**Background**
We make small motors whose bearing sleeves are filled with oil. Oil creeps out unless the mouth of each sleeve's bore carries a thin oil-repellent band. Today people check, coat and dry the sleeves by hand. We want a floor-standing automatic station that inspects, coats and heat-dries them. We build our own line equipment and need ten stations a year. It is a middle-priced machine: steady results count for more than the lowest cost. Our shop mills, turns, cuts and folds sheet, welds and prints plastics. Suppliers cast, mould, grind, coat, make circuit boards and sell catalogue automation parts.

**Goals**
- Finish one sleeve every 12 s.
- Check each sleeve's appearance and height before coating. Faulty sleeves get no dose and are kept apart, with room for at least 40.
- Lay the band at the bore's mouth and remove the surplus. Until it is dry, nothing solid may touch the head's face within 10 mm diameter.
- Hold each sleeve at 120 ± 10 °C for at least 6 min.
- Queue at least 3 min of production before and after the process.
- Show the operator the check and the coating live.

**Constraints**
- Sleeve: head 14 mm across and 4 mm high, shank 8 × 7 mm, blind 4 mm bore, up to 20 g.
- Sleeves arrive at one end, head up, with the head's underside 1,175 mm above the floor.
- Length up to 1.6 m. It must roll through a doorway 0.9 m wide and 2.1 m high, and weigh at most 300 kg.
- 230 V single phase, 10 A; dry air at 6 bar; indoors, 15 to 30 °C.
- EN 60204-1 and ISO 13850. On a stop no raised part may drop, and nothing restarts by itself.
- The line provides the guard fence; trained staff tend the station.

## Design

**What twelve seconds and six minutes demand**

At 12 s per sleeve, 6 min of heat means 30 sleeves hot at once. Three minutes of queue means 15 sleeves. The loads are tiny, since a sleeve weighs at most 0.2 N. Position and cleanliness decide the design, because every tool must avoid the middle of the head.

One robot arm could do everything. But each sleeve is moved about six times (feed, check, spindle, store, heat, cool), and at 2 s a move that is the whole 12 s. I split the work among simple axes that run at the same time.

All nests and pockets share the line's level of 1,175 mm. Pockets are 8.2 mm for the 8 mm shank and open to 9.2 mm at the mouth, so a sleeve may arrive 0.6 mm off centre and still drop in.

**Stepping a sleeve under cameras and needles**

A dial with four nests 150 mm apart would have a pitch radius of only 106 mm. But the sleeve must spin under the needle, so the dial would need a spindle in every nest or a lift that takes the sleeve out. A walking beam avoids this. Three grippers lift 30 mm, step 150 mm and set down. A rodless cylinder carries the first nest between the feed belt and the check camera.

The beam's cylinder pulls with π/4 × (16² − 6²) × 0.5 = 86 N, ample for less than 2 kg. Shock absorbers end the step. A second piston parks the beam 25 mm aside so that the cameras can see. Each jaw presses with up to 12.6 N on the head's rim, less the pull of the opening spring. With a friction of 0.2 the pair holds up to 5 N, against 0.2 N of weight. The jaws are acetal, to spare the sleeve.

**Coating without touching the face**

Vacuum holds the sleeve in a brass nest on a hollow stainless shaft, which turns at 300 rpm in two 6900 bearings. Spinning it up takes under 0.01 N m, and the belted stepper gives 0.3.

A dosing needle and a suction needle come down at 48° on air slides. They stop 2 mm short of the work point with their tips 3.5 mm apart. The head hangs on a 15 mm rod and two micrometer stages, and the camera on rods in slit clamps. These are set once, so clamps beat motor axes.

**A tray between wet and hot**

The coated sleeve goes into a tray of 9 × 6 = 54 pockets. Rejects simply stay there. Two picking tools serve it. The transfer arm moves in X and the gantry in Y, and the tray table supplies the missing direction for each. The gantry's line at x = 765 mm crosses the tray, both heated discs and the cooling belt.

Four bought ball-screw modules drive this. A 0.32 N m servo on a 10 mm lead gives 0.32 × 2π × 0.9 / 0.01 = 181 N. Tray X carries the most, less than 9 kg, and needs under 45 N at 5 m/s². Its saddle reaches 249 mm forward of the module's middle line, so a second rail 193 mm from that line carries that side. The 12 mm air slides raise with 42 N against less than 10 N of weight.

**Forty hot sleeves in a small space**

A heated tunnel would need 30 × 14.5 = 435 mm of hot belt. One disc with 21 pockets gives only 20 × 12 s = 4 min. Two discs, filled and emptied in turn with one pocket of each kept free, give 40 × 12 s = 8 min.

Each aluminium disc turns on a thin PTFE-glass washer inside a fixed ring with two 100 W cartridges, so no heater lead has to turn. At about 1 kg, 0.2 friction and 55 mm radius it needs 0.11 N m; the rotary table gives 2.4. I estimate the disc at 117 to 125 °C with the ring at 128 °C. Phenolic hubs and plates keep the heat from the tables, and a 150 °C cut-out guards each ring.

**A deck that stays true, on wheels**

The cabinet is grooved aluminium profile, 35 × 70 mm for most members. A welded frame would need machining after welding, which is poor value at ten a year. The 20 mm aluminium deck carries every station. Taken as a strip 430 mm wide over 645 mm, it moves 0.03 mm under 90 N, more than the tray carriage weighs; a 10 mm deck would move 0.2 mm. The risers under the gantry and coating stations are dowelled, with holes reamed after alignment.

At 300 kg on four wheels each castor carries 75 kg of its 100 kg rating. On an uneven floor two diagonal castors can take nearly all the weight, about 118 kg each at the estimated 235 kg, so the station may be rolled only over level floors without sills. There the trade counts on three castors of four, so each has to bear 235 / 3 = 78 kg, or 100 kg at the full 300 kg. If a wheel breaks all the same, the station drops 30 mm onto the levelling foot beside it.

**Making ten a year**

No part earns a mould or die. Plates and brackets are milled from 6061, with radii in the inside corners where the cutter leaves them. Round posts, round nests and discs are turned. Panels are laser-cut 1.5 mm steel; folded parts have an inside radius equal to their thickness. Profiles are sawn, drilled and tapped. Servo modules, air slides, grippers, conveyors, rotary tables, cameras and, apart from two valve boards of our own, the controls are bought.

**Leads that move, and a stop that holds**

Three cable chains follow the two tray axes and the gantry; the other moving leads and tubes hang in free loops. Tray Y's servo uses two 5.5 mm leads, because one 9 mm cable in the 43 mm chain would bend to 4.8 diameters; these bend to 7.8. The gantry's 4 mm tubes bend to 27 / 4 = 6.8 diameters and need a matching rating.

Three stop buttons and the door contact work a two-channel relay. It cuts the servo torque and heaters and vents the supply. Check valves and end locks hold the slides. Restart needs Reset, then Start.

Without air the jaws would spring open and let their sleeves fall up to 30 mm, and the pick tips would drop theirs too, as a hard tip leaks. So the air for jaws and tips branches off ahead of the valve that vents the supply, and passes through latching valves, which keep their position without current. The lockable shut-off valve takes this air away as well, so held sleeves have to be taken out before it is closed.

**Building and reaching it**

The frame, floor and control partition come first, then the deck and panels. Heating, shuttle and nests follow. The gantry base goes on before the coating station, which must be fitted while its long cylinder can still pass. Tray, transfer and gantry follow, then camera column, belts, monitors and cables. The valves are reached through the door, and the tray lifts off two unequal pins, so it seats one way only.

**Check against the brief**

- 12 s per sleeve: to be tested. The moves add up to about 9 s, before pictures and settling.
- Appearance and height checks, no dose for rejects: provided; accuracy to be tested.
- Room for 40 rejects: met, 54 − 40 leaves 14 pockets for the few sleeves passing through. Only the controller's record tells a reject from a good sleeve on its way through.
- Band laid and surplus removed: to be tested.
- Face untouched within 10 mm: not shown yet. Tip and sleeve must be centred within 0.5 mm, and play in pockets and tray pins takes about 0.15 mm of that; the errors of axes and arms have to be added before release. Pick tips are hollow to 11 mm, and jaws hold the rim.
- 6 min at 120 ± 10 °C: to be tested. At the 12 s pace a sleeve stays 8 min, which leaves 2 min for it to warm up.
- Queues of 3 min: met. Each belt holds about 24 sleeves, 4.8 min.
- Live view: met, two monitors.
- Feed height: met, within 0.2 mm as drawn.
- Length 1.6 m: met, 1.38 m, or 1.43 m over the cable bends.
- Doorway: met in size, 0.82 m deep with castors turned out, or 0.85 m over the gantry's cable bend, 1.85 m high. A sill stays open: the buyer has yet to confirm that there is none, or else the castors must be rated for 150 kg.
- 300 kg: met by estimate, 235 kg.
- Supply: met for air, which is regulated to 5 bar, but open for current. Servo drives, heaters, 24 V supply and computer draw 3.6 + 1.8 + 1.0 + 0.7 = 7.1 A steadily, yet four servo peaks at once are 4 × 3.3 = 13.2 A. The controller has to start the axes in turn, or the breaker's trip curve and the line's supply must be shown to allow it.
- EN 60204-1, ISO 13850, the restart lock, the hold of the slides and work at 15 to 30 °C: to be tested.
- Nothing drops on a stop: met for sleeves, since jaws and both tips keep their air. The jaws still hold up to 5 N against 0.2 N. A tip's 11 mm hollow has 95 mm², so it needs 0.2 / 95 = 0.002 N/mm², or 0.02 bar of vacuum, and its ejector goes on sucking as it does at work. The hold of the slides is still to be tested.
- Middle price: not costed.

Some weak spots stay open. The gantry's acetal tip touches sleeves at up to 125 °C for about a second each cycle, above what acetal bears continuously, so its wear needs a trial, and the tip a change to PEEK if it fails. The phenolic plates lie against the ring at 128 °C, and the phenolic hubs sit in discs at up to 125 °C. Both are above the 120 °C or so that common grades bear for long, so a more heat-resistant laminate has to be chosen for them. The parked beam is held by only 100 − 86 = 14 N, against which the pull of its hoses has to be measured. The gantry reaches the tray's first row with 4.5 mm of travel to spare. Above the deck there is no enclosure and no vapour extraction, so the station depends on the line's fence and the room's ventilation. Protection against coating vapour and for hands near a ring at 128 °C is missed: both discs need a cover with extraction, open only where tools reach in and sensors look in, and the spindle an air intake. The air flow has to be worked out from the coating's data sheet, and its draught may cool the discs.

The model that follows has neither these covers nor the extraction. I hold back its release until it has both and the centring errors have been added up.

design.py (build123d, millimetres) builds the pieces and their assembly, and ends with product, the parts list, where each made piece names the folder of its shop programs. Its other words: bodies: what moves as one, the first standing still; joins: how the copies of a body hold; joints: a tree, each at 0 in the pose drawn; stops: copies that meet at the end of a range; loops: pins that close a linkage; couples: gears, screws, belts and cables; cables: drawn only; order: each copy with the way it comes from, and how far; show: about six seconds of the product at work; yearly: how many are made in a year; spec: the ratings, loads, sizes and flows of such a product; drives: what moves each axis; tools: tool points with their payload; tolerances: datums, sizes and fits that matter, by piece. Part 1 of 7:

FILE: design.py
"""Sleeve inspection, coating and heating station.

Sleeves come in on the feed belt, and a shuttle takes one at a time under the check camera. A walking beam with three grippers
steps them to the coating spindle and on to the last nest, and the transfer arm sets them in the tray of an XY table. The gantry
takes them to either of two heated discs and, once dry, to the cooling belt. A sleeve that fails a check gets no dose and stays in the tray.
Parts of this file: sizes, modelling aids, the pieces, the assembly plan (places, screws, order), the product.
"""

from collections import defaultdict, namedtuple
from contextlib import contextmanager
from math import acos, asin, atan2, ceil, cos, degrees, dist, hypot, pi, radians, sin, tan
from types import SimpleNamespace as Sizes

from build123d import *


# ======================================================================================== sizes
# The origin is on the floor under the cabinet's front left corner. l, w, h, t: length, width, height, thickness.

# ---- Screws and threads (ISO 261, ISO 273 medium, ISO 4762, ISO 7380, ISO 10642)
PITCH = {3: 0.5, 4: 0.7, 5: 0.8, 6: 1, 8: 1.25, 10: 1.5, 12: 1.75}
CLEARANCE = {3: 3.4, 4: 4.5, 5: 5.5, 6: 6.6, 8: 9}
COUNTERBORE = {3: 6, 4: 8, 5: 10, 6: 11, 8: 14}
CAP_HEAD = {3: 5.5, 4: 7, 5: 8.5, 6: 10, 8: 13}
SOCKET = {3: 2.5, 4: 3, 5: 4, 6: 5, 8: 6}
BUTTON_HEAD = {3: 5.7, 4: 7.6, 5: 9.5, 6: 10.5, 8: 14}
SMALL_SOCKET = {3: 2, 4: 2.5, 5: 3, 6: 4, 8: 5}
DOWEL, SMALL_DOWEL = Sizes(name="Dowel", d=6, l=16), Sizes(name="Small dowel", d=4, l=10)  # ISO 2338
NUT = {4: (7, 3.2), 5: (8, 4.7), 12: (18, 10.8)}  # ISO 4032: across flats, height
CLINCH = {3: Sizes(d=6.3, h=1.5, hole=4.2), 4: Sizes(d=7.9, h=2, hole=5.4)}  # self-clinching nuts
CLINCH_SHANK = 0.9
SHORTEST = {3: 5, 4: 6, 5: 8, 6: 10, 8: 12}
LENGTHS = (5, 6, 8, 10, 12, 14, 16, 20, 25, 30, 35, 40, 45, 50, 55, 60, 65, 70, 80, 90, 100)
STANDARD = {"cap": "ISO4762", "button": "ISO7380", "countersunk": "ISO10642", "set": "ISO4026"}
FLUSH = {3: 3.5, 4: 4.5, 5: 5.5, 6: 6.5, 8: 9}  # depth of a counterbore that hides a cap screw's head
SINK = 2.24  # a countersunk head is so many diameters across
DRILL_POINT = 140
LEAD_IN = 0.5

# ---- Cabinet
CELL = 35  # the profiles are one or two cells wide
GROOVE = Sizes(w=8, lip=3, room=18, side=7, floor=9, depth=10.5, core=6.8, corner=2, void=(13, 27))
CAB = Sizes(l=1100, w=680, under=125, top=915)
BAY = Sizes(z0=CAB.under + 2 * CELL, z1=CAB.top - 2 * CELL, l=(CAB.l - 5 * CELL) / 2, cross=570.5)
DECK = Sizes(t=20, corner=5)
DECK_Z = CAB.top + DECK.t
CABLE_HOLES = {"feed": (90, 300), "column": (300, 240), "coating": (500, 240), "gantry": (615, 385), "heating": (622, 615), "servo": (570, 400)}
CABLE_HOLE_D = 36
PANEL = Sizes(t=1.5, recess=3, gap=2, screw=11, corner=2)
PANEL_BLOCK = Sizes(l=20, h=18, head=14)
HAMMER_NUT = Sizes(l=14, w=7.6, t=4)
VENT = Sizes(x=798, z=(419, 647), across=88, round=100, holes=82.5)  # 92 mm fan
FAN = Sizes(w=92, t=25, bore=88, hub=36, blades=7, slot=5, slots=7)
VENT_GUARD = Sizes(w=112, t=2, gap=10, corner=6, standoff=7)  # air passes round its edge, and a finger does not
FLOOR = Sizes(t=2, inset=8, screws=(300, 800))
DOOR = Sizes(notch=(262, 310), notch_h=30, bar=32, bar_t=8)
HINGE = Sizes(z=725, leaf=30, h=56, t=6, knuckle=12, pin=5, pitch=30)
HANDLE = Sizes(x=505, l=118, d=10, out=33, bend=12, collar=13, collar_l=16)
CATCH = Sizes(l=72, w=28, h=40, pitch=50)
CORNER_PLATE = Sizes(l=120, w=125, t=8, nut=112, corner=10)
CASTOR = Sizes(inset=61, l=108, w=64, t=4, holes=(92, 46), race=60, crown=90, crown_z=(86, 94), wheel=64, tread=20, trail=70, boss=22)
FOOT = Sizes(d=45, h=20, stud=60, z=30)  # M12, on the castor's swivel axis and screwed up off the floor
REGULATOR = Sizes(at=(410, 435), neck=28, knob=26, out=28, body=40)
GAUGE = Sizes(at=(413, 479), w=38, t=2, dial=28, body=26, screws=30)
AIR_INLET = Sizes(at=(367, 439), d=12)
BUTTONS = Sizes(z=785, neck=22, gland=(960, 265), gland_d=20, cord=8, left_stop=110, row=(
    ("Emergency stop", 640), ("Start button", 700), ("Stop button", 750), ("Reset button", 800), ("Main switch", 890), ("Emergency stop", 985)))

# ---- Controls, inside the cabinet: (width, height, depth) and places along the partition
PARTITION = Sizes(t=2.5, z0=225, z1=815, screws=(265, 520, 775), hole=(340, 605))
DIN_RAIL = Sizes(l=270, w=35, h=7.5, t=1, hat=27, at=((200, 735), (490, 735), (490, 465)))  # IEC 60715
ON_RAILS = {  # size, then (rail, place along it) of each copy
    "Controller": ((150, 90, 85), [(0, -50)]),
    "Analogue module": ((25, 90, 85), [(0, 38)]),
    "Input module": ((25, 90, 85), [(0, 64)]),
    "Safety relay": ((45, 100, 110), [(0, 108)]),
    "Temperature controller": ((30, 90, 90), [(1, -110), (1, -70)]),
    "Terminal strip": ((140, 50, 45), [(1, 50)]),
    "Heater relay": ((22.5, 90, 100), [(2, -123), (2, -99)]),
    "Contactor": ((45, 80, 85), [(2, -62), (2, -14)]),
    "Power supply": ((60, 125, 125), [(2, 46)]),
    "Breaker": ((36, 85, 75), [(2, 105)]),
}
ON_PARTITION = {
    "Servo drive": ((40, 150, 130), [(110 + 55 * k, 465) for k in range(4)]),
    "Stepper drive": ((30, 110, 80), [(170 + 45 * k, 300) for k in range(4)]),
    "Mains filter": ((60, 100, 70), [(100, 300)]),
}
BEHIND_PARTITION = {  # reached through the door
    "Ejector bank": ((60, 100, 55), [(545, 590)]),
    "Waste trap": ((45, 90, 50), [(116, 745)]),
    "Shut-off valve": ((40, 60, 60), [(115, 630)]),
    "Dump valve": ((44, 110, 70), [(330, 465)]),
}
ON_FLOOR = {
    "Computer": ((200, 260, 110), [(190, 480)]),
    "Dispense controller": ((150, 200, 70), [(420, 480)]),
    "Light controller": ((100, 140, 70), [(190, 180)]),
}
EARTH_LUG = Sizes(screw=4, d=8, t=1.2, barrel=3.6, barrel_x=6.5, barrel_l=9, on_partition=(600, 325), on_deck=(700, 250),
                  on_saddle=(861, 45), on_ring=(0, 58), on_floor=(760, 200), from_corner=60, stud_l=10)
EAR = Sizes(l=12, t=2)  # the flange of a boxed unit
MANIFOLD = Sizes(size=(70, 150, 55), at=(200, 695), valves=11)
BOARD = Sizes(l=80, w=60, t=1.6, holes=(70, 50), standoff=10, at=((440, 645), (440, 560)), channels=9, plugs=((-33, 0), (0, -23), (0, 23)), plug_h=7)

# ---- Monitors
MAST = Sizes(x=3, y=48, top=1791, arm=497, arm_z=1715, leads=(1605, 1575))
GUSSET = Sizes(l=48, w=28, t=5, rib=3, hole=28)
VESA = Sizes(w=116, t=10, holes=100, x=516)  # VESA 100
MONITOR = Sizes(w=392, above=133, below=188, slab=24, back=44, crown=(285, 181), crown_z=8, bezel=18, boss=80, boss_z=-126, hinge=56, hinge_d=16)

# ---- Ball screw modules, bought with their servos: x runs from the idle end to the motor, z = 0 is the underside
MODULE = Sizes(h=57, floor=7, inner=22, cover=24, cover_t=3, ears=62, bolts=17, edge=3, port=7, screw=12, lead=10, seam=0.6)
GUIDE = Sizes(rail=24, rail_h=8.5, h=14, w=40, l=46, gap=3.4, holes=(15, 28), pitch=80, deep=3.6, d=3, rail_screw=4)  # wide miniature 12
SLIDER = Sizes(l=46, w=42, ear=8, holes=(32, 34), play=0.05)
MOTOR_END = Sizes(t=8, gland=16, gland_l=36, guard=13, cable=9, z=32, side=13, servo=14)  # side: a gland in the flank, from the cap's seam; servo: from the housing's skin
GLAND_L = 18  # without a bend guard
Y_LEADS = Sizes(d=5.5, apart=7, across=3, gland=20, out=20)  # tray Y's motor and signal lead; across: their middle in the X chain; out: from the gland
NARROW = Sizes(w=58, h=MODULE.h, motor_h=MODULE.h, ears=MODULE.ears, cap=MOTOR_END.t, lines=(40,))
WIDE = Sizes(w=104, h=MODULE.h, motor_h=MODULE.h, ears=MODULE.ears, cap=30, lines=(19, 38))
SLIM = Sizes(w=58, h=44, motor_h=47, ears=52, cap=MOTOR_END.t, lines=(14, 30))
# first: the slider's middle at the idle end; motor: where the motor's housing begins; bolts: along the floor
TRANSFER_MODULE = Sizes(name="Transfer module", kind=NARROW, l=501, stroke=250, first=35, idle=12, motor=358, bolts=(60, 190, 290), flank=0)
GANTRY_MODULE = Sizes(name="Gantry module", kind=SLIM, l=493, stroke=300, first=35, idle=12, motor=371, bolts=(80, 160, 320), flank=0)
X_MODULE = Sizes(name="Tray X module", kind=WIDE, l=399, stroke=150, first=102, idle=26, motor=285, bolts=(95, 160, 260), flank=0)
Y_MODULE = Sizes(name="Tray Y module", kind=WIDE, l=301, stroke=140, first=35, idle=12, motor=205, bolts=(90, 170), flank=-1)

# ---- Stations in general
PLATE_T = 15
RISER = Sizes(t=15, h=75, window=100, window_z=(17, 60), window_r=8, dowels=(70, 250))
STATION_Z = DECK_Z + RISER.h + PLATE_T
LEVEL = 1175  # the top of all nests, pockets and discs
SLEEVE = Sizes(d=8, l=7, head=14, head_t=4, bore=4, pocket=8.2, deep=8)  # the workpiece
PICK_Z = LEVEL + SLEEVE.head_t
AIR_SLIDE = Sizes(w=40, h=26, body=18, spare=35, nose=8, bore=12, rod=6, bolts=(20, 45), base_y=14, table_y=12, deep=6, pins=(14, 16))
LIFT_STROKE, SHORT_STROKE = 50, 30
POST_FOOT = {20: Sizes(l=62, d=34, t=8, h=20, pitch=48, screw=5), 30: Sizes(l=80, d=46, t=10, h=28, pitch=64, screw=6)}
SLIT, CLAMP_PLAY, SPACER_BORE = 2, 0.04, 5.3
RELIEF = Sizes(w=2, deep=1.6)  # behind a stud's thread; deep is on the diameter

# ---- Gantry, transfer and tray table
GANTRY_BASE = Sizes(x=650, y=6, l=427, w=337, risers=(662, 1021), screws=(22, 167, 305))
UPRIGHT = Sizes(l=92, t=15, h=350, shoulder=250, top=37, hole=(43, 294), hole_d=16, spare=((20, 314), (20, 330), (8, 190), (68, 225), (46, 6)))
BEAM = Sizes(y=(-5, 385), z=(1299, 1367), t=15)
BOOM = Sizes(l=174, z=(1293, 1318), t=15, screws=(12, 30), eye=160)  # the swivel arm's leads are tied to it
CHAIN_LEDGE = Sizes(w=32, t=10, top=1328, spare=270, spare_pitch=11)
GANTRY = Sizes(y=440, z=1338, at=235)
HEAD = Sizes(y=(135, 258), z=(1300, 1378), t=10, slide_y=205, slide_top=1432, tab=1420, window=(160, 1358, 34, 14))
CHAIN_TONGUE = Sizes(t=4, w=27, strip=(52, 76))
# The arm drops behind the transfer module, and reaches over to the line that crosses the tray, both discs and the cooling belt.
PICK_ARM = Sizes(t=10, y=(-20, 102), z=(1341, 1365), drop=26, foot=1275)
PICK_REACH = Sizes(t=10, w=26, tool=(765, 365))
HOSE_BRACKET = Sizes(w=36, t=6, z=(1385, 1442), top=44, top_t=10, hole=9, eye=32)
STEM = Sizes(thread=8, d=10, l=56, short=16, barb=4)  # its buffer takes up what the sleeves differ in height
PICK_TIP = Sizes(d=14, l=20, hollow=11, hollow_l=2, stud=6, stud_l=12, bore=2)
BRIDGE = Sizes(y=40, w=106, leg_w=95, t=12, top=1225, slots=((45, 130), (68, 130)), spare=((22, 45), (22, 115), (22, 172), (73, 172)))
TRANSFER = Sizes(x=597, y=117, at=722)
CARRIER = Sizes(l=65, y=(-47, 31), reach=100, neck=30, t=10)
HOSE_STRIP = Sizes(x=690, y=36, w=23, l=80, t=3, screws=(44, 72), ties=(8, 22))
LIFT_PLATE = Sizes(w=40, foot=63, foot_h=22, t=12, top=1365, holes=(20, 55), spare=(24, 40, 56))
TRANSFER_ARM = Sizes(l=99, y=(-24, 31), step=48, t=12, z=1305, tool=(91, 11))
TRAY_X = Sizes(x=1061, y=273, at=849, support=80)
TRAY_Y = Sizes(x=792, y=325, at=288)
SADDLE = Sizes(left=52, right=90, t=10, foot=(60, 40), foot_screws=44)
TRAY_TABLE = Sizes(x=(664, 876), y=(215, 324), t=8, earth=(861, 223))
TRAY = Sizes(l=146, w=94, t=8, pitch=15, columns=9, rows=6, at=(737, 277), grip=(3, 4))  # grip: an undercut at each end
# Unequal pins in blind holes: the tray seats one way only.
TRAY_PINS = Sizes(at={"Tray pin": (4, (52.5, -15)), "Large tray pin": (5, (-52.5, -30))}, land=2, nose=3, play=0.1, press=0.02, deep=5.5)
DUCT = Sizes(t=1.5, l=226, y=-21, w=36, z=1083, down=30, up=24, ties=((672, 38), (688, 38)))
CHAIN_SHELF = Sizes(t=2, x=(738, 1000), y=-98, z=1063, lip=10)
CHAIN_ARM = Sizes(t=3, x=(800, 830), tip=(874, 904), run=-12, riser=-45)
# A chain's reach is how far its moving end stands ahead of its fixed end; a hung one is screwed under what it follows.
X_CHAIN = Sizes(name="Tray X chain", pitch=37, links=10, h=25, w=45, r=43, reach=128, at=(745, -69.5), tab=30, screw=4, hung=False)
Y_CHAIN = Sizes(name="Tray Y chain", pitch=20, links=12, h=18, w=26, r=22, reach=112, at=(861, 122), tab=20, screw=3, hung=True)
GANTRY_CHAIN = Sizes(name="Gantry chain", pitch=24, links=13, h=20, w=26, r=27, reach=57, at=(1001, 35), tab=24, screw=3, hung=False)
CHAIN_WALL, HUNG_TAB = 3, 5
TOWER = Sizes(at=(1030, -29), z=1167, pole=19, pole_l=350, stud=12, stud_l=22, d=45, body=102, lamp=45, cap=22)
TOWER_BRACKET = Sizes(t=9, w=40, out=48, down=64, r=12, screws=(1114, 1136))  # it bears a knock of 100 N on the lamps

# ---- Walking beam, nests and spindle
COAT_BASE = Sizes(x=342, y=20, l=246, w=337, risers=(360, 554), way=(500, 240), way_d=24)
NESTS = Sizes(x=180, y=185, pitch=150, master=(25, 120))  # inspection, check, spindle, hand-over
NEST = Sizes(d=16, h=12, stud=6, stud_l=9, bore=2)
WORK = (NESTS.x + 2 * NESTS.pitch, NESTS.y, PICK_Z)  # where nozzles and camera meet
POST_D, PILLAR = 20, Sizes(d=16, l=142, stud=6, stud_l=10)
WALK = Sizes(rail_y=295, first=390, at=415, rod_y=336, rod_z=1049, shock_y=268, shock_z=1072)
WALK_LEG = Sizes(x=(345, 573), y=250, w=100, t=12, h=76, posts=((265,), (265, 336)))
TOP_PLATE = Sizes(x=(330, 590), y=(232, 349), step=(427, 279), t=12, z=1228, window=(383, 256, 32, 28, 6),
                  opening=((476, 272), (524, 272), (524, 302), (548, 302), (548, 323), (476, 323)), opening_r=(8, 24),
                  holes=((441, 337), (468, 338), (454, 301), (560, 338), (579, 301), (559, 301)), small=((412, 265), (428, 265), (467, 243), (465, 262), (462, 281)))
WALK_FOOT = Sizes(l=50, y=(262, 346), t=20, lug=10, lug_y=322)
WALK_WALL = Sizes(t=12, top=1207)
WALK_BAR = Sizes(t=10, h=26, end=25, top=1211, screws=10)
GRIPPER = Sizes(l=50, w=22, h=14, slider=12, open=17, stroke=6.5, grip=6, pad=6, screws=(30, 9.5), jaw_screws=11, bore=8, rod=0)
# The right jaw from its slider's middle and the sleeve's axis; it holds the head's rim, outside the coated band.
JAW = Sizes(t=7, tip=(11, 4), above=0.5, outline=((-6, -8), (1, -8), (4, -4), (4, 8), (6, 14), (6, 40), (-6, 40), (-6, 22), (-1, 19), (-1, 12), (-6, 9)))
SENSOR_FRAME = Sizes(w=35, y=(238, 300), t=12, top=1333, screws=(245, 271))
HEIGHT_SENSOR = Sizes(l=95, w=33, h=68, y=195, z=1315, screws=(250, 282))  # it scans each head that the beam carries past
# The shock absorbers end the step; a second piston behind the first holds the beam between the stations.
CYLINDER = Sizes(d=19, bore=16, stroke=160, piston=10, head=20, wall=15, rod=6, nose=10, thread=5, thread_l=16)
CYLINDER.park = WALK.first + NESTS.pitch - WALK.at + (CYLINDER.stroke - NESTS.pitch) / 2
CYLINDER.back = CYLINDER.head + CYLINDER.stroke + CYLINDER.piston
CYLINDER.l = CYLINDER.back + 2 * CYLINDER.wall + CYLINDER.park + CYLINDER.piston
FLOATING_JOINT = Sizes(d=14, l=20, enters=8)  # M5
SHOCK = Sizes(d=8, l=40, cap=6.5)  # M8 x 1
FITTING = Sizes(thread=5, d=9, h=12, tube=4, orifice=0.5)
SPINDLE_PLATE = Sizes(l=87, y=(80, 215), t=8, z=1065, legs=(70, (88, 205)), spacer=12, spigot=8, spigot_l=3, spigot_play=0.04)
HOOD = Sizes(t=1.5, top=1137)
HOUSING = Sizes(d=36, flange=54, flange_t=8, pilot=30, pilot_l=4, top=1155, pcd=45, relief=19)
SPINDLE = Sizes(d=10, head=13.5, end=8, bore=5, end_bore=4.2, end_bore_l=53, bottom=1045, nut=14, nut_t=4, thread_z=1064, spacer=(13, 10.2), play=0.1)
SPINDLE_BEARING = Sizes(bore=10, d=22, w=6, ring=13.8)  # 6900
STEPPER = Sizes(w=42, l=60, pilot=22, pilot_l=2, holes=31, shaft=5, flat=2, shaft_l=24, rotor=22)  # NEMA 17
PULLEY = Sizes(teeth=30, pitch=2, od=18.6, flange=23, w=7, hub=16, hub_l=6, z=1048)  # GT2
BELT = Sizes(l=200, w=6, t=1, take_up=3)
UNION = Sizes(d=16, h=12, lift=2, flange=38, flange_t=3, pin=15, play=1, bush=16, tail=12, tail_l=24, flats=10, stud=5, stud_l=5)
SENSOR_STAND = Sizes(x=362, y=112, w=31, l=44, foot=10, t=12, h=185, holes=(60, 75, 90))
PART_SENSOR = Sizes(l=20, w=11, h=31, lens=(6.5, 8))  # its beam crosses the way of a carried sleeve
FIBRE_HOLDER = Sizes(w=28, y=(-22, 16), t=10, wall=6, z=1149, h=32, head=3)  # it watches the hand-over nest
RESERVOIR_BRACKET = Sizes(x=366, y=232, w=36, l=48, t=10, h=95, hole_y=18)
RESERVOIR = Sizes(d=22, l=62, collar=30)

# ---- Nozzles and cameras: along an optical or nozzle axis, places count from the work
TALL_POST = Sizes(d=30, bore=22, l=390, short=372, mouth=2, camera=(388, 42), nozzle=(556, 86))
POST_CLAMP = Sizes(front=22, back=32, tail=36, h=40, screws=26, pitch=22, ejector_z=1177)
STAGE = Sizes(w=60, h=24, foot=6, base=48, table=(24, 48), knob=18, knob_l=30)
STAGE_ARM = Sizes(face=18, spacer=8, t=12, y=(-12, 108), h=50, z=1277, drop=12, stage_y=20, screws=((68, 96), 22), spacer_screws=((-3, 7), (-3, -7), (43, -7)))
STAGE_PLATE = Sizes(t=12, outline=((-84, 1278), (-24, 1278), (-24, 1246), (48, 1246), (48, 1308), (-14, 1308), (-28, 1322), (-84, 1322)))
NOZZLE = Sizes(angle=48, above=48, apart=18, gap=2, needle=1.6, straight=60, tube=4, hub=8, front=135)  # apart: each nozzle from the line to the work
NOZZLE_CARRIER = Sizes(t=10, outline=((180, 10), (234, 10), (234, -28), (300, -28), (300, -102), (228, -102), (228, -40), (180, -40)))
VALVE = Sizes(d=27, front=165, l=115, nose=30, tip=10, slide=242, offset=-10)
LANCE = Sizes(d=10, bore=4.2, l=112, slide=307, offset=-52, beside=3.5)
HOLDER = Sizes(l=16, foot=10, wall=6, screws=(-13, 1))
CAMERA = Sizes(w=32, l=52, mount=25.4, mount_l=4, lens=31, lens_l=40, filter=26, plate_t=8, plate_l=84, holes=(14, 38), stage=20)  # C-mount
# Heads and camera are aimed on rods, in slit clamps. They are set once and clamped, and have no joints here
ROD = Sizes(d=15, lengths={"Cross rod": 150, "Focus rod": 135, "Tilt rod": 190, "Hose rod": 60})
TILT_ROD = Sizes(at=(249, -88), hose_x=388)  # in front of the work and below the nozzles
COAT_CAMERA = Sizes(turn=37, tilt=17.5, front=305, rod_z=1376, rod_end=22, focus_rod=170, clamp=262, plate=(6, 30, 248, 350))
CLAMP_STEPS = (26, 19)  # from the post to the cross rod, and from that to the focus rod
_turn, _tilt = radians(COAT_CAMERA.turn), radians(COAT_CAMERA.tilt)
_behind = (WORK[0] - TALL_POST.camera[0]) * cos(_turn) + (WORK[1] - TALL_POST.camera[1]) * sin(_turn) - CLAMP_STEPS[0]
FOCUS_REACH = round(_behind * cos(_tilt) - (COAT_CAMERA.rod_z - PICK_Z) * sin(_tilt) - CLAMP_STEPS[1] - CAMERA.w / 2 - COAT_CAMERA.plate[0])  # it puts the lens on the line to the work
Bore = namedtuple("Bore", "d at axis slit screw screws")  # screws: their distance from the bore's axis, and their places along it
CLAMPS = {  # the block's spans, and its bores
    "Post cross clamp": (((-30, 46), (-22, 22), (-16, 16)), (Bore(30, 0, "+Z", "-X", 5, (22, (-8, 8))), Bore(ROD.d, CLAMP_STEPS[0], "+Y", "+X", 4, (14, (-11, 11))))),
    "Tilt clamp": (((-21, 40), (-14, 14), (-13, 13)), (Bore(ROD.d, 0, "+Y", "-X", 4, (14, (-7, 7))), Bore(ROD.d, CLAMP_STEPS[1], "+Z", "+X", 4, (14, (-6.5, 6.5))))),
    "Hose clamp": (((-21, 56), (-14, 14), (-13, 13)), (Bore(ROD.d, 0, "+Y", "-X", 4, (14, (-7, 7))), Bore(ROD.d, 35, "+Z", "+X", 4, (14, (-6.5, 6.5))))),
    "Focus clamp": (((-27, FOCUS_REACH), (-15, 15), (-13, 13)), (Bore(ROD.d, 0, "+Z", "-X", 4, (19, (-6.5, 6.5))),)),
    "Cross block": (((-28, 22), (-14, 14), (-20, 20)), (Bore(ROD.d, 0, "+Z", "-X", 5, (18, (-10, 10))),)),
    "Arm clamp": (((-30, 26), (-26, 22), (-20, 20)), (Bore(30, 0, "+Z", "-X", 5, (22, (-10, 10))),)),
}
EJECTOR = Sizes(x=(-25, 47), w=16, h=44, valve=14, nose=14, up=12, silencer=8, silencer_l=22, on_leg=(58, 1175))
LENS_HOOD = Sizes(d=29, tip=7, l=100, baffles=((18, 30), (12, 58), (7, 82), (4, 104)))
RING_LIGHT = Sizes(d=50, bore=22, t=16)
CHECK_CAMERA = Sizes(tilt=55, front=190, mount=20, screws=28)
BAR_LIGHT = Sizes(l=42, w=50, h=(-6, 28), at=36, pitch=22)
LIGHT_BLOCK = Sizes(l=18, y=(84, 98), h=26, rise=14)
LIGHT_ARM = Sizes(l=(-6.5, 70), w=16, t=6, tilt=30, slot=(43, 42))

# ---- Inspection column
PEDESTAL = Sizes(x=73, y=10, l=223, w=105, h=135, base=(-7, 150), bolts=((123, 42), (237, 40), (181, 29), (181, 132)))
COLUMN_FOOT = Sizes(x=113, y=33, l=138, w=78, inset=12)
COLUMN = Sizes(x=180, y=62, l=91, w=44, h=316, channel=55, deep=22)
COLUMN_GUIDE = Sizes(rail=42, rail_h=9.5, h=16, w=60, l=55, gap=3.4, holes=(20, 45), pitch=40, deep=4.2, d=4, rail_screw=4, rows=23)  # wide miniature 15
CAMERA_SLIDE = Sizes(z=1315, stroke=100, stop=32, stop_h=14, knob_x=38)
WING = Sizes(t=12, holes=((42, -82), (42, -56)), outline=((-78, -27), (25, -27), (25, -100), (58, -100), (58, 27), (-78, 27)))
WING_ARM = Sizes(slot=(-58, 44), screws=(-69, -40), outline=((-238, -65), (-198, -100), (-155, -22), (-31, -22), (-31, 22), (-162, 22)))
DROP_BRACKET = Sizes(x=-128, w=22, t=8, z=(-150, 22), slots=((-8, 50), (-105, 60)), screws=(-12, 10))  # the camera's leads are tied to it
COLLAR = Sizes(t=10, h=54, gap=2, y=41, l=96, notch=(22, 76, 30), screws=30)
KNOB = Sizes(d=28, h=14, thread=6)
BALANCER = Sizes(l=36, w=16, h=28, rise=1.5, pitch=16, anchor=7, anchor_h=3)  # it carries the 2.2 kg of the camera's carriage

# ---- Heating
HEAT_BASE = Sizes(x=650, y=366, l=370, w=311, bolts=((1000, 655), (1000, 390), (662, 655), (662, 390)))
HEAT_DECK = Sizes(x=672, y=366, l=278, w=266, t=12, riser=30, risers=(672, 935), screws=(400, 610))
DISCS = {"front": (823, 410), "rear": (740, 582)}
STAND = Sizes(l=100, h=70, w=90, wall=8, r=10, holes=(60, 60))
ROTARY = Sizes(w=85, h=56, neck=90, output=56, rise=4, holes=70, ratio=10, pcd=21, motor=(-38, 42), cover=5)
INSULATOR = Sizes(t=6, lobe=80, hole=62)
INSULATOR_EDGE = {  # from the disc's axis; a third number is the radius of the hollow arc that leads to the point
    "front": ((70, -26), (108, -36), (188, 108), (170, 128), (128, 101), (88, 80, 60), (42, 116, 50), (-106, 44), (-98, 10), (-70, -26)),
    "rear": ((-22, -82), (40, -82), (124, -42), (124, 43, 70), (188, 79), (174, 95), (-40, 95), (-85, 21), (-86, -56), (-70, -82)),
}
PILLARS = {"front": ((118, 80), (-88, 30), (40, 90)), "rear": ((-58, -72), (98, -48))}
PLATE_POSTS = {"front": ((988, 522, 90),), "rear": ((905, 660, 180), (797, 655, 180))}  # each with the angle of its foot
# The disc lies on the ring's floor and slides on a liner, which passes 6 W/K: with the ring at 128 C it stays between 117 and 125 C.
LINER = Sizes(d=149.5, bore=58, t=0.25)
HEATER = Sizes(d=164, floor=20 - LINER.t, rim=7, bore=56, pcd=110, cartridge=6, cartridge_l=50, cartridge_z=10, lead=12, probe=168, notch=6, notch_at=148)
TERMINALS = Sizes(l=72, w=32, h=35, y=-61, room=(54, 24, 29), corner=5, screws=63, gland=12, cable=5, glands=(-18, 0, 18), block=(15, 18, 15), block_x=18)
DISC = Sizes(d=147, t=15, pitch_r=62, pockets=21, empty=8, hub=48, spigot=30, play=0.1, float=0.3, pin=19.5, dowels=35, cap=34, cap_t=3, bore=10)
PROBE = Sizes(d=3, l=36, air=75)
CUT_OUT = Sizes(d=16, h=12, stud=4, stud_l=6, at=(0, -58))
# The swivel arm turns its pyrometer on either disc's sleeves, and parks outward, where the window can be wiped.
SWIVEL = Sizes(at=(972, 558), z=1093, t=12, top=1192, sweep=200, play=0.6, outline=(
    (932, 512), (973, 512), (973, 506), (1003, 506), (1003, 582), (920, 675), (890, 675), (890, 646), (948, 578), (948, 538), (932, 526)))
SWIVEL_MOTOR = Sizes(d=36, l=60, pilot=16, pilot_l=2, shaft=8, shaft_l=28, flat=3.5, pcd=28, ratio=14)
PROBE_ARM = Sizes(l=94, w=34, h=36, angle=32, window=(34, 16), window_at=36, probe=62, back=16)
PYROMETER = Sizes(d=18, h=4, thread=12, l=24, z=1177)
POCKET_SENSOR = Sizes(at=(640, 452), l=44, w=20, h=30, foot=14, rise=38, lens=10, spot=(765, 432))  # it sees whether a pocket of the front disc is full

# ---- Feed and cooling belts with their shelves, on the operator's side
# A sleeve stands on the belt between two guides, which carry its head over the end drum. x runs with the belt, z = 0 is the drums' axis.
CONVEYOR = Sizes(l=373, w=20, slot=8.6, belt=8, belt_t=1, drum=20, axle=6, end=12, low=12, motor=25, motor_l=55, brackets=(80, 300))
CONVEYOR.top = CONVEYOR.drum / 2 + CONVEYOR.belt_t + SLEEVE.l - 0.2
CONVEYOR_Z = LEVEL - CONVEYOR.top
CONVEYOR_BRACKET = Sizes(l=14, w=12, below=10)
COOLING = Sizes(x=412, y=418, l=316, w=58, t=10, z=1189, inset=13, pillars=(450, 630), fence=(620, 85, 6, 46), amplifier=535)
COOLING_BELT = Sizes(x=773, y=486, stop=6, drop=765)
AMPLIFIER = Sizes(l=60, w=10, h=28, pitch=44)
FEED_BELT = Sizes(end=168, y=545, queue=12)
SHUTTLE = Sizes(w=44, h=30, dead=62, bore=16, rod=0, carriage=100, carriage_w=36, top=40, band=12, offset=30)  # rodless cylinder
SHUTTLE_POST = Sizes(t=20, w=30, foot=72, foot_t=12, screws=(32, 62))
SHUTTLE_NEST = Sizes(back=11, screws=20)  # open toward the belt
FEED_FOOT = Sizes(x=35, y=455, l=120, w=130)
FEED_LEG = Sizes(x=82, y=(467, 558), l=68, t=14, foot=48, knee=100)
FEED = Sizes(x=-245, y=452, l=413, w=125, t=12, slot=(145, 24, 76, 16), top=(85, 55), top_t=3, end=0)
FEED_END = Sizes(at=(399, 1), t=12, w=42, h=90, screws=(6, 36))
FEED_BRACKET = Sizes(at=(8, 12), l=70, w=55, h=90, t=10, top=18, slot=26, wall_slot=(45, 50))
QUEUE_SENSOR = Sizes(l=32, w=14, h=11, lens=8)
FEED_BLOCK = Sizes(at=(95, 6), l=13, w=44, h=15)
READER_POST = Sizes(at=(101, 661), d=12, collar=46, l=170)
READER = Sizes(l=44, w=30, h=30)


# ======================================================================================== modelling aids
PX, NX, PY, NY, PZ, NZ = (1, 0, 0), (-1, 0, 0), (0, 1, 0), (0, -1, 0), (0, 0, 1), (0, 0, -1)
CORNER, STANDING, HANGING = (Align.MIN,) * 3, (Align.CENTER, Align.CENTER, Align.MIN), (Align.CENTER, Align.CENTER, Align.MAX)
CUT = Mode.SUBTRACT
BOTH = (-1, 1)

# A drilled feature in a piece's own coordinates. It starts at `at` and runs `depth` against `way`.
# kind: drill, counterbore, countersink, ream or tap; through: it comes out at the far side.
Drilled = namedtuple("Drilled", "kind d at way depth through pitch")
HOLES = defaultdict(list)  # by piece; the assembly plan fills it, so that each screw's place stands once


def frame(at=(0, 0, 0), x=PX, z=PZ):
    return Location(Plane(at, x_dir=x, z_dir=z))


def toward(at, z):
    """A frame at a point with its z along a direction."""
    return frame(at, PX if abs(Vector(z).X) < 0.9 else PY, z) if max(map(abs, Vector(z))) > 0.9999 else Location(Plane(at, z_dir=z))


def grid(l, w, x=0, y=0, z=0):
    """The four corners of a hole pattern."""
    return [(x + i * l / 2, y + j * w / 2, z) for i in BOTH for j in BOTH]


def ring(d, count, start=0, z=0):
    return [(d / 2 * cos(a), d / 2 * sin(a), z) for a in (radians(start + 360 * k / count) for k in range(count))]


def block(x, y, z, mode=Mode.ADD):
    """A box between two values on each axis; one number stands for a width about the middle."""
    spans = [sorted(s) if isinstance(s, tuple) else (-s / 2, s / 2) for s in (x, y, z)]
    with Locations(tuple(s[0] for s in spans)):
        Box(*(b - a for a, b in spans), align=CORNER, mode=mode)


def rod(d, start, way, length, mode=Mode.ADD):
    with Locations(toward(start, way)):
        Cylinder(d / 2, length, align=STANDING, mode=mode)


def hexagon(across, start, way, length, mode=Mode.ADD):
    with BuildSketch(Plane(toward(start, way))) as section:
        RegularPolygon(across / 2, 6, major_radius=False)
    extrude(section.sketch, length, mode=mode)


def outline(points, plane=Plane.XY, inside=0, outside=0):
    """A polygon with a radius in its inside corners, where the cutter leaves one, and on its outside corners."""
    points = [tuple(p) for p in points]
    if sum(a[0] * b[1] - b[0] * a[1] for a, b in zip(points, points[1:] + points[:1])) < 0:
        points.reverse()
    with BuildSketch(plane) as shape:
        Polygon(*points, align=None)
        for a, b, c in zip(points[-1:] + points, points, points[1:] + points[:1]):
            radius = outside if (b[0] - a[0]) * (c[1] - b[1]) > (b[1] - a[1]) * (c[0] - b[0]) else inside
            if radius:
                fillet(shape.vertices().sort_by_distance((*b, 0))[0], radius)
    return shape.sketch


def turned(points):
    """Half of a round piece's section, as (diameter, z)."""
    return outline([(d / 2, z) for d, z in points], Plane.XZ)


def bent(path, t, plane):
    """The section of a folded sheet, t thick about a middle line, with an inside radius of t."""
    with BuildSketch(plane) as section:
        with BuildLine():
            FilletPolyline(*path, radius=1.5 * t)
        trace(line_width=t)
    return section.sketch


def lead_in(d, at, way):
    with Locations(toward(at, way)):
        Cone(d / 2, d / 2 + LEAD_IN, LEAD_IN, align=HANGING, mode=CUT)


def tap_drill(hole):
    """Diameter and depth of the hole that is drilled before a tap or reamer."""
    if hole.kind == "ream":
        return hole.d - 0.2, hole.depth + 0.6
    return round(hole.d - hole.pitch + 0.001, 1), hole.depth + 2 * hole.pitch


def screw_holes(piece):
    """Cuts all the holes that the assembly plan puts into this piece."""
    cutters = []
    for hole in HOLES[piece]:
        axis = Plane(toward(hole.at, -hole.way))
        if hole.kind == "countersink":
            cutters.append(Solid.make_cone(hole.d / 2, hole.d / 2 - hole.depth, hole.depth, axis))
            continue
        cutters.append(Solid.make_cylinder(hole.d / 2, hole.depth, axis))
        if hole.kind in ("tap", "ream") and not hole.through and "bought" not in PIECES[piece]:
            core, depth = tap_drill(hole)
            cutters.append(Solid.make_cylinder(core / 2, depth, axis))
            cutters.append(Solid.make_cone(core / 2, 0, core / 2 / tan(radians(DRILL_POINT / 2)), axis.offset(depth)))
    if cutters:
        add(cutters, mode=CUT)


def plate(piece, l, w, t):
    """A plain rectangular plate with its screw holes; the origin is a lower corner."""
    with BuildPart() as part:
        Box(l, w, t, align=CORNER)
        screw_holes(piece)
    return part.part


# ======================================================================================== pieces: cabinet
def profile_section(cells):
    """The outline of a grooved profile, and its hollows: core bores as (x, y, d), and the void between two cells."""
    g, half = GROOVE, CELL / 2
    flank = [(g.w / 2, 0), (g.w / 2, g.lip), (g.room / 2, g.lip), (g.room / 2, g.side), (g.floor / 2, g.depth)]
    groove = [(-u, depth) for u, depth in flank] + flank[::-1]
    middles = [(k - (cells - 1) / 2) * CELL for k in range(cells)]
    points = []
    for (ax, ay), reach, grooves in (((1, 0), half, middles), ((0, 1), cells * half, [0]), ((-1, 0), half, middles), ((0, -1), cells * half, [0])):
        end = len(grooves) * half - g.corner / 2
        side = [(-end, 0), *((m + u, depth) for m in grooves for u, depth in groove), (end, 0)]
        points += [(ax * u + ay * (reach - depth), ay * u - ax * (reach - depth)) for u, depth in side]
    w, h = g.void[0] / 2, g.void[1] / 2
    void = [(-w, -h), (w, -h), (w, -w - 2), (w + 3, -w + 1), (w + 3, w - 1), (w, w + 2), (w, h), (-w, h), (-w, w + 2), (-w - 3, w - 1), (-w - 3, -w + 1), (-w, -w - 2)]
    return points, [(m, 0, g.core) for m in middles], [void] if cells == 2 else []


def profile(piece, cells, length):
    edge, cores, voids = profile_section(cells)
    with BuildPart() as part:
        with BuildSketch():
            Polygon(*edge, align=None)
            for void in voids:
                Polygon(*void, align=None, mode=CUT)
            with Locations(*(core[:2] for core in cores)):
                Circle(GROOVE.core / 2, mode=CUT)
        extrude(amount=length)
        screw_holes(piece)
    return part.part


def make_short_rail():
    return profile("Short rail", 2, CAB.w)


def make_long_rail():
    return profile("Long rail", 2, CAB.l - 2 * CELL)


def make_corner_post():
    return profile("Corner post", 2, BAY.z1 - BAY.z0)


def make_hinge_post():
    return profile("Hinge post", 2, BAY.z1 - BAY.z0)


def make_divider():
    return profile("Divider", 1, BAY.z1 - BAY.z0)


def make_cross_rail():
    return profile("Cross rail", 1, BAY.l)


def make_deck():
    with BuildPart() as part:
        Box(CAB.l, CAB.w, DECK.t, align=CORNER)
        chamfer(part.edges().filter_by(Axis.Z), DECK.corner)
        with Locations(*CABLE_HOLES.values()):
            Hole(CABLE_HOLE_D / 2)
        screw_holes("Deck")
    return part.part


def corner_plate(piece):
    with BuildPart() as part:
        Box(CORNER_PLATE.l, CORNER_PLATE.w, CORNER_PLATE.t, align=(Align.MIN, Align.MIN, Align.CENTER))
        fillet(part.edges().filter_by(Axis.Z), CORNER_PLATE.corner)
        screw_holes(piece)
    return part.part


def make_left_hand_corner_plate():
    return corner_plate("Left-hand corner plate")


def make_right_hand_corner_plate():
    return corner_plate("Right-hand corner plate")


CASTOR_H = CAB.under - CORNER_PLATE.t
AXLE = (-CASTOR.trail, 0, CASTOR.wheel / 2)
SOCKET_Z = FOOT.z + FOOT.h + NUT[12][1] + 1


def make_castor_fork():
    """It stands on the floor, about its swivel axis."""
    c, (low, high), (x, _, z) = CASTOR, CASTOR.crown_z, AXLE
    with BuildPart() as part:
        with BuildSketch(Plane.XY.offset(CASTOR_H - c.t)):
            RectangleRounded(c.l, c.w, 6)
        extrude(amount=c.t)
        revolve(turned([(0, SOCKET_Z), (c.boss, SOCKET_Z), (c.boss, low), (c.crown, low), (c.crown, high), (c.race, high), (c.race, CASTOR_H), (0, CASTOR_H)]))
        for side in BOTH:
            with BuildSketch(Plane.XZ.offset(side * (c.tread / 2 + 2.5))):
                Polygon((x - 8, z), (x + 6, z - 10), (x + 30, z + 10), (0, SOCKET_Z + 10), (0, high), (x + 20, high), (x - 8, c.wheel + 10), align=None)
                with Locations((x, z)):
                    Circle(12)
            extrude(amount=1.5, both=True)
        rod(8, (x, -c.tread / 2 - 4, z), PY, c.tread + 8)
        screw_holes("Castor fork")
    return part.part


def make_castor_wheel():
    with BuildPart() as part:
        Cylinder(CASTOR.wheel / 2, CASTOR.tread)
        fillet(part.edges().filter_by(GeomType.CIRCLE), 4)
        Cylinder(8, CASTOR.tread + 1.9)
        Hole(4.05)
    return part.part


def make_levelling_foot():
    with BuildPart() as part:
        revolve(turned([(0, 0), (FOOT.d, 0), (FOOT.d, 4), (FOOT.d - 16, 9), (14, 11), (14, FOOT.h), (12, FOOT.h), (12, FOOT.h + FOOT.stud), (0, FOOT.h + FOOT.stud)]))
        hexagon(17, (0, 0, FOOT.h), NZ, 8)
    return part.part


def panel_size(w, h):
    return w - 2 * PANEL.gap, h - 2 * PANEL.gap


BAY_PANEL = panel_size(BAY.l, BAY.z1 - BAY.z0)
END_PANEL = panel_size(CAB.w - 2 * CELL, BAY.z1 - BAY.z0)
AIR_PANEL = panel_size(BAY.l, BAY.cross - CELL / 2 - BAY.z0)
DOOR_LEAF = panel_size(BAY.l, BAY.z1 - BAY.cross - CELL / 2)
LEFT_BAY, RIGHT_BAY, PANEL_Z = 2 * CELL + PANEL.gap, 3 * CELL + BAY.l + PANEL.gap, BAY.z0 + PANEL.gap
DOOR_Z = BAY.cross + CELL / 2 + PANEL.gap


def blank(size):
    with BuildSketch() as sheet:
        RectangleRounded(*size, PANEL.corner, align=(Align.MIN, Align.MIN))
    extrude(sheet.sketch, PANEL.t)


def make_end_panel():
    with BuildPart() as part:
        blank(END_PANEL)
        screw_holes("End panel")
    return part.part


def on_left_panel(y, z):
    return CAB.w - CELL - PANEL.gap - y, z - PANEL_Z, 0


def make_left_panel():
    with BuildPart() as part:
        blank(END_PANEL)
        with Locations(on_left_panel(BUTTONS.left_stop, BUTTONS.z)):
            Hole(BUTTONS.neck / 2 + 0.25)
        screw_holes("Left panel")
    return part.part


def make_rear_panel():
    with BuildPart() as part:
        blank(BAY_PANEL)
        screw_holes("Rear panel")
    return part.part


def make_vent_panel():
    with BuildPart() as part:
        blank(BAY_PANEL)
        for z in VENT.z:
            with BuildSketch(Plane.XY.shift_origin((VENT.x - RIGHT_BAY, z - PANEL_Z, 0))):
                Rectangle(VENT.across, VENT.across)
                Circle(VENT.round / 2, mode=Mode.INTERSECT)
            extrude(amount=PANEL.t, mode=CUT)
        screw_holes("Vent panel")
    return part.part


def make_vent_guard():
    with BuildPart() as part:
        with BuildSketch():
            RectangleRounded(VENT_GUARD.w, VENT_GUARD.w, VENT_GUARD.corner)
        extrude(amount=VENT_GUARD.t)
        screw_holes("Vent guard")
    return part.part


def make_guard_standoff():
    return nut(4, VENT_GUARD.standoff, VENT_GUARD.gap)


def on_control_panel(x, z):
    return CAB.l - LEFT_BAY - x, z - PANEL_Z, 0


def make_control_panel():
    with BuildPart() as part:
        blank(BAY_PANEL)
        with BuildSketch():
            for z in VENT.z:
                with Locations(on_control_panel(VENT.x, z)), GridLocations(0, 2 * FAN.slot, 1, FAN.slots):
                    SlotOverall(FAN.bore - 20, FAN.slot)
            with Locations(*(on_control_panel(x, BUTTONS.z) for _, x in BUTTONS.row)):  # IEC 60947-5-1, 22 mm
                Circle(BUTTONS.neck / 2 + 0.25)
            with Locations(on_control_panel(*BUTTONS.gland)):
                Circle(BUTTONS.gland_d / 2 + 0.25)
        extrude(amount=PANEL.t, mode=CUT)
        screw_holes("Control panel")
    return part.part


def on_air_panel(x, z):
    return x - LEFT_BAY, z - PANEL_Z, 0


def make_air_panel():
    with BuildPart() as part:
        blank(AIR_PANEL)
        for at, d in ((REGULATOR.at, REGULATOR.neck), (GAUGE.at, GAUGE.body), (AIR_INLET.at, AIR_INLET.d)):
            with Locations(on_air_panel(*at)):
                Hole(d / 2 + 0.25)
        screw_holes("Air panel")
    return part.part


def make_door():
    with BuildPart() as part:
        blank(DOOR_LEAF)
        block(tuple(x - LEFT_BAY for x in DOOR.notch), (DOOR_LEAF[1] - DOOR.notch_h, DOOR_LEAF[1]), (0, PANEL.t), CUT)
        screw_holes("Door")
    return part.part


def make_hinge_bar():
    return plate("Hinge bar", DOOR.bar, DOOR_LEAF[1], DOOR.bar_t)


def make_handle_bar():
    return plate("Handle bar", DOOR.bar, DOOR_LEAF[1], DOOR.bar_t)


def make_floor_sheet():
    with BuildPart() as part:
        block((FLOOR.inset, CAB.l - FLOOR.inset), (FLOOR.inset, CAB.w - FLOOR.inset), (0, FLOOR.t))
        with Locations(*grid(CAB.l - 2 * CELL, CAB.w - CELL, CAB.l / 2, CAB.w / 2)):
            Box(2 * CELL + 2, CELL + 2, 2 * FLOOR.t, mode=CUT)
        with Locations((CAB.l / 2, CELL / 2), (CAB.l / 2, CAB.w - CELL / 2)):
            Box(CELL + 2, CELL + 2, 2 * FLOOR.t, mode=CUT)
        screw_holes("Floor sheet")
    return part.part


def make_partition():
    with BuildPart() as part:
        block((FLOOR.inset, CAB.w - FLOOR.inset), (0, PARTITION.z1 - PARTITION.z0), (0, PARTITION.t))
        with Locations((PARTITION.hole[0], PARTITION.hole[1] - PARTITION.z0)):
            Hole(CABLE_HOLE_D / 2)
        screw_holes("Partition")
    return part.part


def grommet(wall, d=CABLE_HOLE_D):
    with BuildPart() as part:
        revolve(turned([(d - 4, -wall - 1.5), (d + 2, -wall - 1.5), (d + 2, -wall), (d, -wall), (d, 0), (d + 6, 0), (d + 6, 1.5), (d - 4, 1.5)]))
    return part.part


def make_deck_grommet():
    return grommet(DECK.t)


def make_partition_grommet():
    return grommet(PARTITION.t)


def make_union_bush():
    return grommet(PLATE_T, UNION.bush)


def make_hose_bush():
    return grommet(HOSE_BRACKET.top_t, HOSE_BRACKET.hole)


def make_earth_lug():
    e = EARTH_LUG
    with BuildPart() as part:
        Cylinder(e.d / 2, e.t, align=STANDING)
        block((0, e.barrel_x), e.barrel, (0, e.t))
        rod(e.barrel, (e.barrel_x, 0, 0), PZ, e.barrel_l)
        Hole(CLEARANCE[e.screw] / 2)
    return part.part


def make_earth_stud():  # its head lies flush with the panel's face, under the paint
    with BuildPart() as part:
        Cylinder(EARTH_LUG.screw / 2, EARTH_LUG.stud_l, align=STANDING)
        chamfer(part.edges().sort_by(Axis.Z)[-1], 0.45)
    return part.part


def make_panel_block():
    b = PANEL_BLOCK
    with BuildPart() as part:
        block((0, b.l), b.h, (-GROOVE.w / 2 - 0.5, CELL / 2 - PANEL.recess - PANEL.t))
        block((-GROOVE.lip, 0), b.h, GROOVE.w - 0.2)
        block((-GROOVE.side + 0.5, -GROOVE.lip), b.h, b.head)
        screw_holes("Panel block")
    return part.part


def hammer_nut(d):
    with BuildPart() as part:
        Box(HAMMER_NUT.l, HAMMER_NUT.w, HAMMER_NUT.t, align=HANGING)
        Hole(d / 2)
    return part.part


def make_hammer_nut_m5():
    return hammer_nut(5)


def make_hammer_nut_m6():
    return hammer_nut(6)

def hinge_leaf(piece, side, knuckles):
    h = HINGE
    block((side * (h.knuckle / 2 + 0.3), side * (h.leaf + 1)), h.h, (0, h.t))
    for y0, y1 in knuckles:
        rod(h.knuckle, (0, y0, h.t), PY, y1 - y0)
        block((side * 2, side * h.knuckle), (y0, y1), (0.5, h.t))
    screw_holes(piece)


def make_hinge_post_leaf():
    with BuildPart() as part:
        hinge_leaf("Hinge post leaf", -1, [(-HINGE.h / 2, -HINGE.h / 4), (HINGE.h / 4, HINGE.h / 2)])
        rod(HINGE.pin, (0, -HINGE.h / 2, HINGE.t), PY, HINGE.h)
    return part.part


def make_hinge_door_leaf():
    with BuildPart() as part:
        hinge_leaf("Hinge door leaf", 1, [(-HINGE.h / 4 + 0.05, HINGE.h / 4 - 0.05)])
        rod(HINGE.pin + 0.1, (0, -HINGE.h / 2, HINGE.t), PY, HINGE.h, CUT)
    return part.part


def make_handle():
    with BuildPart() as part:
        with BuildLine(Plane.YZ) as path:
            FilletPolyline((-HANDLE.l / 2, 0), (-HANDLE.l / 2, HANDLE.out), (HANDLE.l / 2, HANDLE.out), (HANDLE.l / 2, 0), radius=HANDLE.bend)
        with BuildSketch(Plane.XY.shift_origin((0, -HANDLE.l / 2, 0))):
            Circle(HANDLE.d / 2)
        sweep(path=path.line)
        for side in BOTH:
            rod(HANDLE.collar, (0, side * HANDLE.l / 2, 0), PZ, HANDLE.collar_l)
        screw_holes("Handle")
    return part.part


def make_door_catch():
    return plate("Door catch", CATCH.l, CATCH.w, CATCH.h)


# ======================================================================================== pieces: controls and air (all bought but the board)
def make_din_rail():
    r = DIN_RAIL
    with BuildPart() as part:
        half = [(r.hat / 2, 0), (r.hat / 2, r.h - r.t), (r.w / 2, r.h - r.t), (r.w / 2, r.h), (r.hat / 2 - r.t, r.h), (r.hat / 2 - r.t, r.t)]
        extrude(outline(half + [(-y, z) for y, z in half[::-1]], Plane.YZ), r.l / 2, both=True)
        screw_holes("DIN rail")
    return part.part


def rail_unit(piece):
    """A unit on the mounting rail: a case with terminal shoulders, and the clip's groove in its back."""
    (w, h, depth), r = ON_RAILS[piece][0], DIN_RAIL
    with BuildPart() as part:
        block(w, h, (r.h / 2, depth - 15))
        block(w, h - 30, (depth - 15, depth))
        block(w, r.hat + 1, (0, r.h), CUT)
        block(w, r.w + 0.1, (r.h - r.t, r.h), CUT)
        with Locations((0, 0, depth - 15)), GridLocations(7.5, h - 15, int(w // 7.5) - 1, 2):
            Cylinder(2.25, 4, align=HANGING, mode=CUT)
    return part.part


def make_controller():
    return rail_unit("Controller")


def make_analogue_module():
    return rail_unit("Analogue module")


def make_input_module():
    return rail_unit("Input module")


def make_safety_relay():
    return rail_unit("Safety relay")


def make_temperature_controller():
    return rail_unit("Temperature controller")


def make_terminal_strip():
    return rail_unit("Terminal strip")


def make_heater_relay():
    return rail_unit("Heater relay")


def make_contactor():
    return rail_unit("Contactor")


def make_power_supply():
    return rail_unit("Power supply")


def make_breaker():
    return rail_unit("Breaker")


def boxed_unit(piece, size):
    """A unit with a flange at each end, cooling slots in its top, and two sockets in its front."""
    w, h, depth = size
    with BuildPart() as part:
        block(w, h, (0, depth))
        block(w, h + 2 * EAR.l, (0, EAR.t))
        with Locations(Plane.XZ.offset(-h / 2)), Locations((0, depth / 2)), GridLocations(0, 10, 1, int(depth // 10) - 2):
            Box(w - 12, 4, 6, mode=CUT)
        with Locations((0, 0, depth)), GridLocations(0, h / 2, 1, 2):
            Box(14, h / 4, 12, mode=CUT)
        screw_holes(piece)
    return part.part


def make_servo_drive():
    return boxed_unit("Servo drive", ON_PARTITION["Servo drive"][0])


def make_stepper_drive():
    return boxed_unit("Stepper drive", ON_PARTITION["Stepper drive"][0])


def make_mains_filter():
    return boxed_unit("Mains filter", ON_PARTITION["Mains filter"][0])


def make_computer():
    return boxed_unit("Computer", ON_FLOOR["Computer"][0])


def make_dispense_controller():
    return boxed_unit("Dispense controller", ON_FLOOR["Dispense controller"][0])


def make_light_controller():
    return boxed_unit("Light controller", ON_FLOOR["Light controller"][0])


def make_ejector_bank():
    return boxed_unit("Ejector bank", BEHIND_PARTITION["Ejector bank"][0])


def make_waste_trap():
    w, h, depth = BEHIND_PARTITION["Waste trap"][0]
    with BuildPart() as part:
        block(w, h + 2 * EAR.l, (0, EAR.t))
        block(w, (h / 4, h / 2), (0, depth))
        rod(w - 4, (0, h / 4, depth - w / 2), NY, 3 * h / 4)  # the bowl screws off
        screw_holes("Waste trap")
    return part.part


def make_shut_off_valve():
    w, h, depth = BEHIND_PARTITION["Shut-off valve"][0]
    with BuildPart() as part:
        block(w, h + 2 * EAR.l, (0, EAR.t))
        block(w, h, (0, 2 * depth / 3))
        rod(w - 6, (0, 0, 0), PZ, depth - 12)
        block(8, w - 6, (0, depth))
        rod(7, (-4, 0, depth - 6), PX, 8, CUT)  # for a padlock
        screw_holes("Shut-off valve")
    return part.part


def make_dump_valve():
    w, h, depth = BEHIND_PARTITION["Dump valve"][0]
    with BuildPart() as part:
        block(w, h + 2 * EAR.l, (0, EAR.t))
        block(w, h, (0, depth / 2))
        with Locations((0, h / 4)), GridLocations(w / 2, 0, 2, 1):  # a coil for each channel
            Box(w / 2 - 2, h / 3, depth, align=STANDING)
        rod(w / 2, (0, -h / 4, 0), PZ, depth)  # the silencer
        screw_holes("Dump valve")
    return part.part


def make_valve_manifold():
    w, h, depth = MANIFOLD.size
    with BuildPart() as part:
        block(w, h, (0, depth / 2))
        block(w, h + 2 * EAR.l, (0, EAR.t))
        with GridLocations(0, h / (MANIFOLD.valves + 0.5), 1, MANIFOLD.valves):
            Box(w - 6, 13, depth, align=STANDING)
        screw_holes("Valve manifold")
    return part.part


def make_valve_board():
    with BuildPart() as part:
        Box(BOARD.l, BOARD.w, BOARD.t, align=STANDING)
        with GridLocations(*BOARD.holes, 2, 2):
            Hole(1.6)
    return part.part


def make_board_standoff():
    with BuildPart() as part:
        hexagon(5.5, (0, 0, 0), PZ, BOARD.standoff)
        rod(3, (0, 0, 0), NZ, 5)
        screw_holes("Board standoff")
    return part.part


def make_fan_frame():
    with BuildPart() as part:
        Box(FAN.w, FAN.w, FAN.t, align=STANDING)
        Hole(FAN.bore / 2)
        block(FAN.bore + 1, 5, (0, 3))
        block(5, FAN.bore + 1, (0, 3))
        Cylinder(FAN.hub / 2, 3, align=STANDING)
        Cylinder(4, FAN.t - 5, align=STANDING)
        screw_holes("Fan frame")
    return part.part


def make_fan_impeller():
    with BuildPart() as part:
        rod(FAN.hub, (0, 0, 3.1), PZ, FAN.t - 5)
        with PolarLocations((FAN.hub + FAN.bore) / 4 - 3, FAN.blades), Locations((0, 0, FAN.t / 2 + 1)):
            Box((FAN.bore - FAN.hub) / 2, 20, 1.2, rotation=(40, 0, 0))
        rod(8.1, (0, 0, 0), PZ, FAN.t - 4.9, CUT)
    return part.part


def panel_device(head, neck, behind):
    """Its head, as (diameter, z) from the panel's outer face, and a threaded neck that reaches behind the panel."""
    with BuildPart() as part:
        revolve(turned([(0, -behind), (neck, -behind), (neck, 0), *head, (0, head[-1][1])]))
    return part.part


def make_emergency_stop():
    return panel_device([(30, 0), (30, 12), (20, 12), (20, 20), (40, 20), (40, 26), (30, 32)], BUTTONS.neck, 45)


def make_start_button():
    return panel_device([(30, 0), (30, 9), (22, 9), (22, 11)], BUTTONS.neck, 45)


def make_stop_button():
    return make_start_button()


def make_reset_button():
    return make_start_button()


def make_main_switch():
    with BuildPart() as part:
        add(panel_device([(48, 0), (48, 6), (34, 6), (34, 14)], BUTTONS.neck, 60))
        block(8, 40, (10, 28))
    return part.part


def make_mains_gland():
    with BuildPart() as part:
        add(panel_device([(26, 0), (26, 5), (23, 5), (23, 18), (16, 25)], BUTTONS.gland_d, 10))
        Hole(BUTTONS.cord / 2)
    return part.part


def nut(d, across, t):
    with BuildPart() as part:
        hexagon(across, (0, 0, 0), PZ, t)
        Hole(d / 2)
    return part.part


def make_button_nut():
    return nut(BUTTONS.neck, 27, 5)


def make_gland_nut():
    return nut(BUTTONS.gland_d, 26, 5)
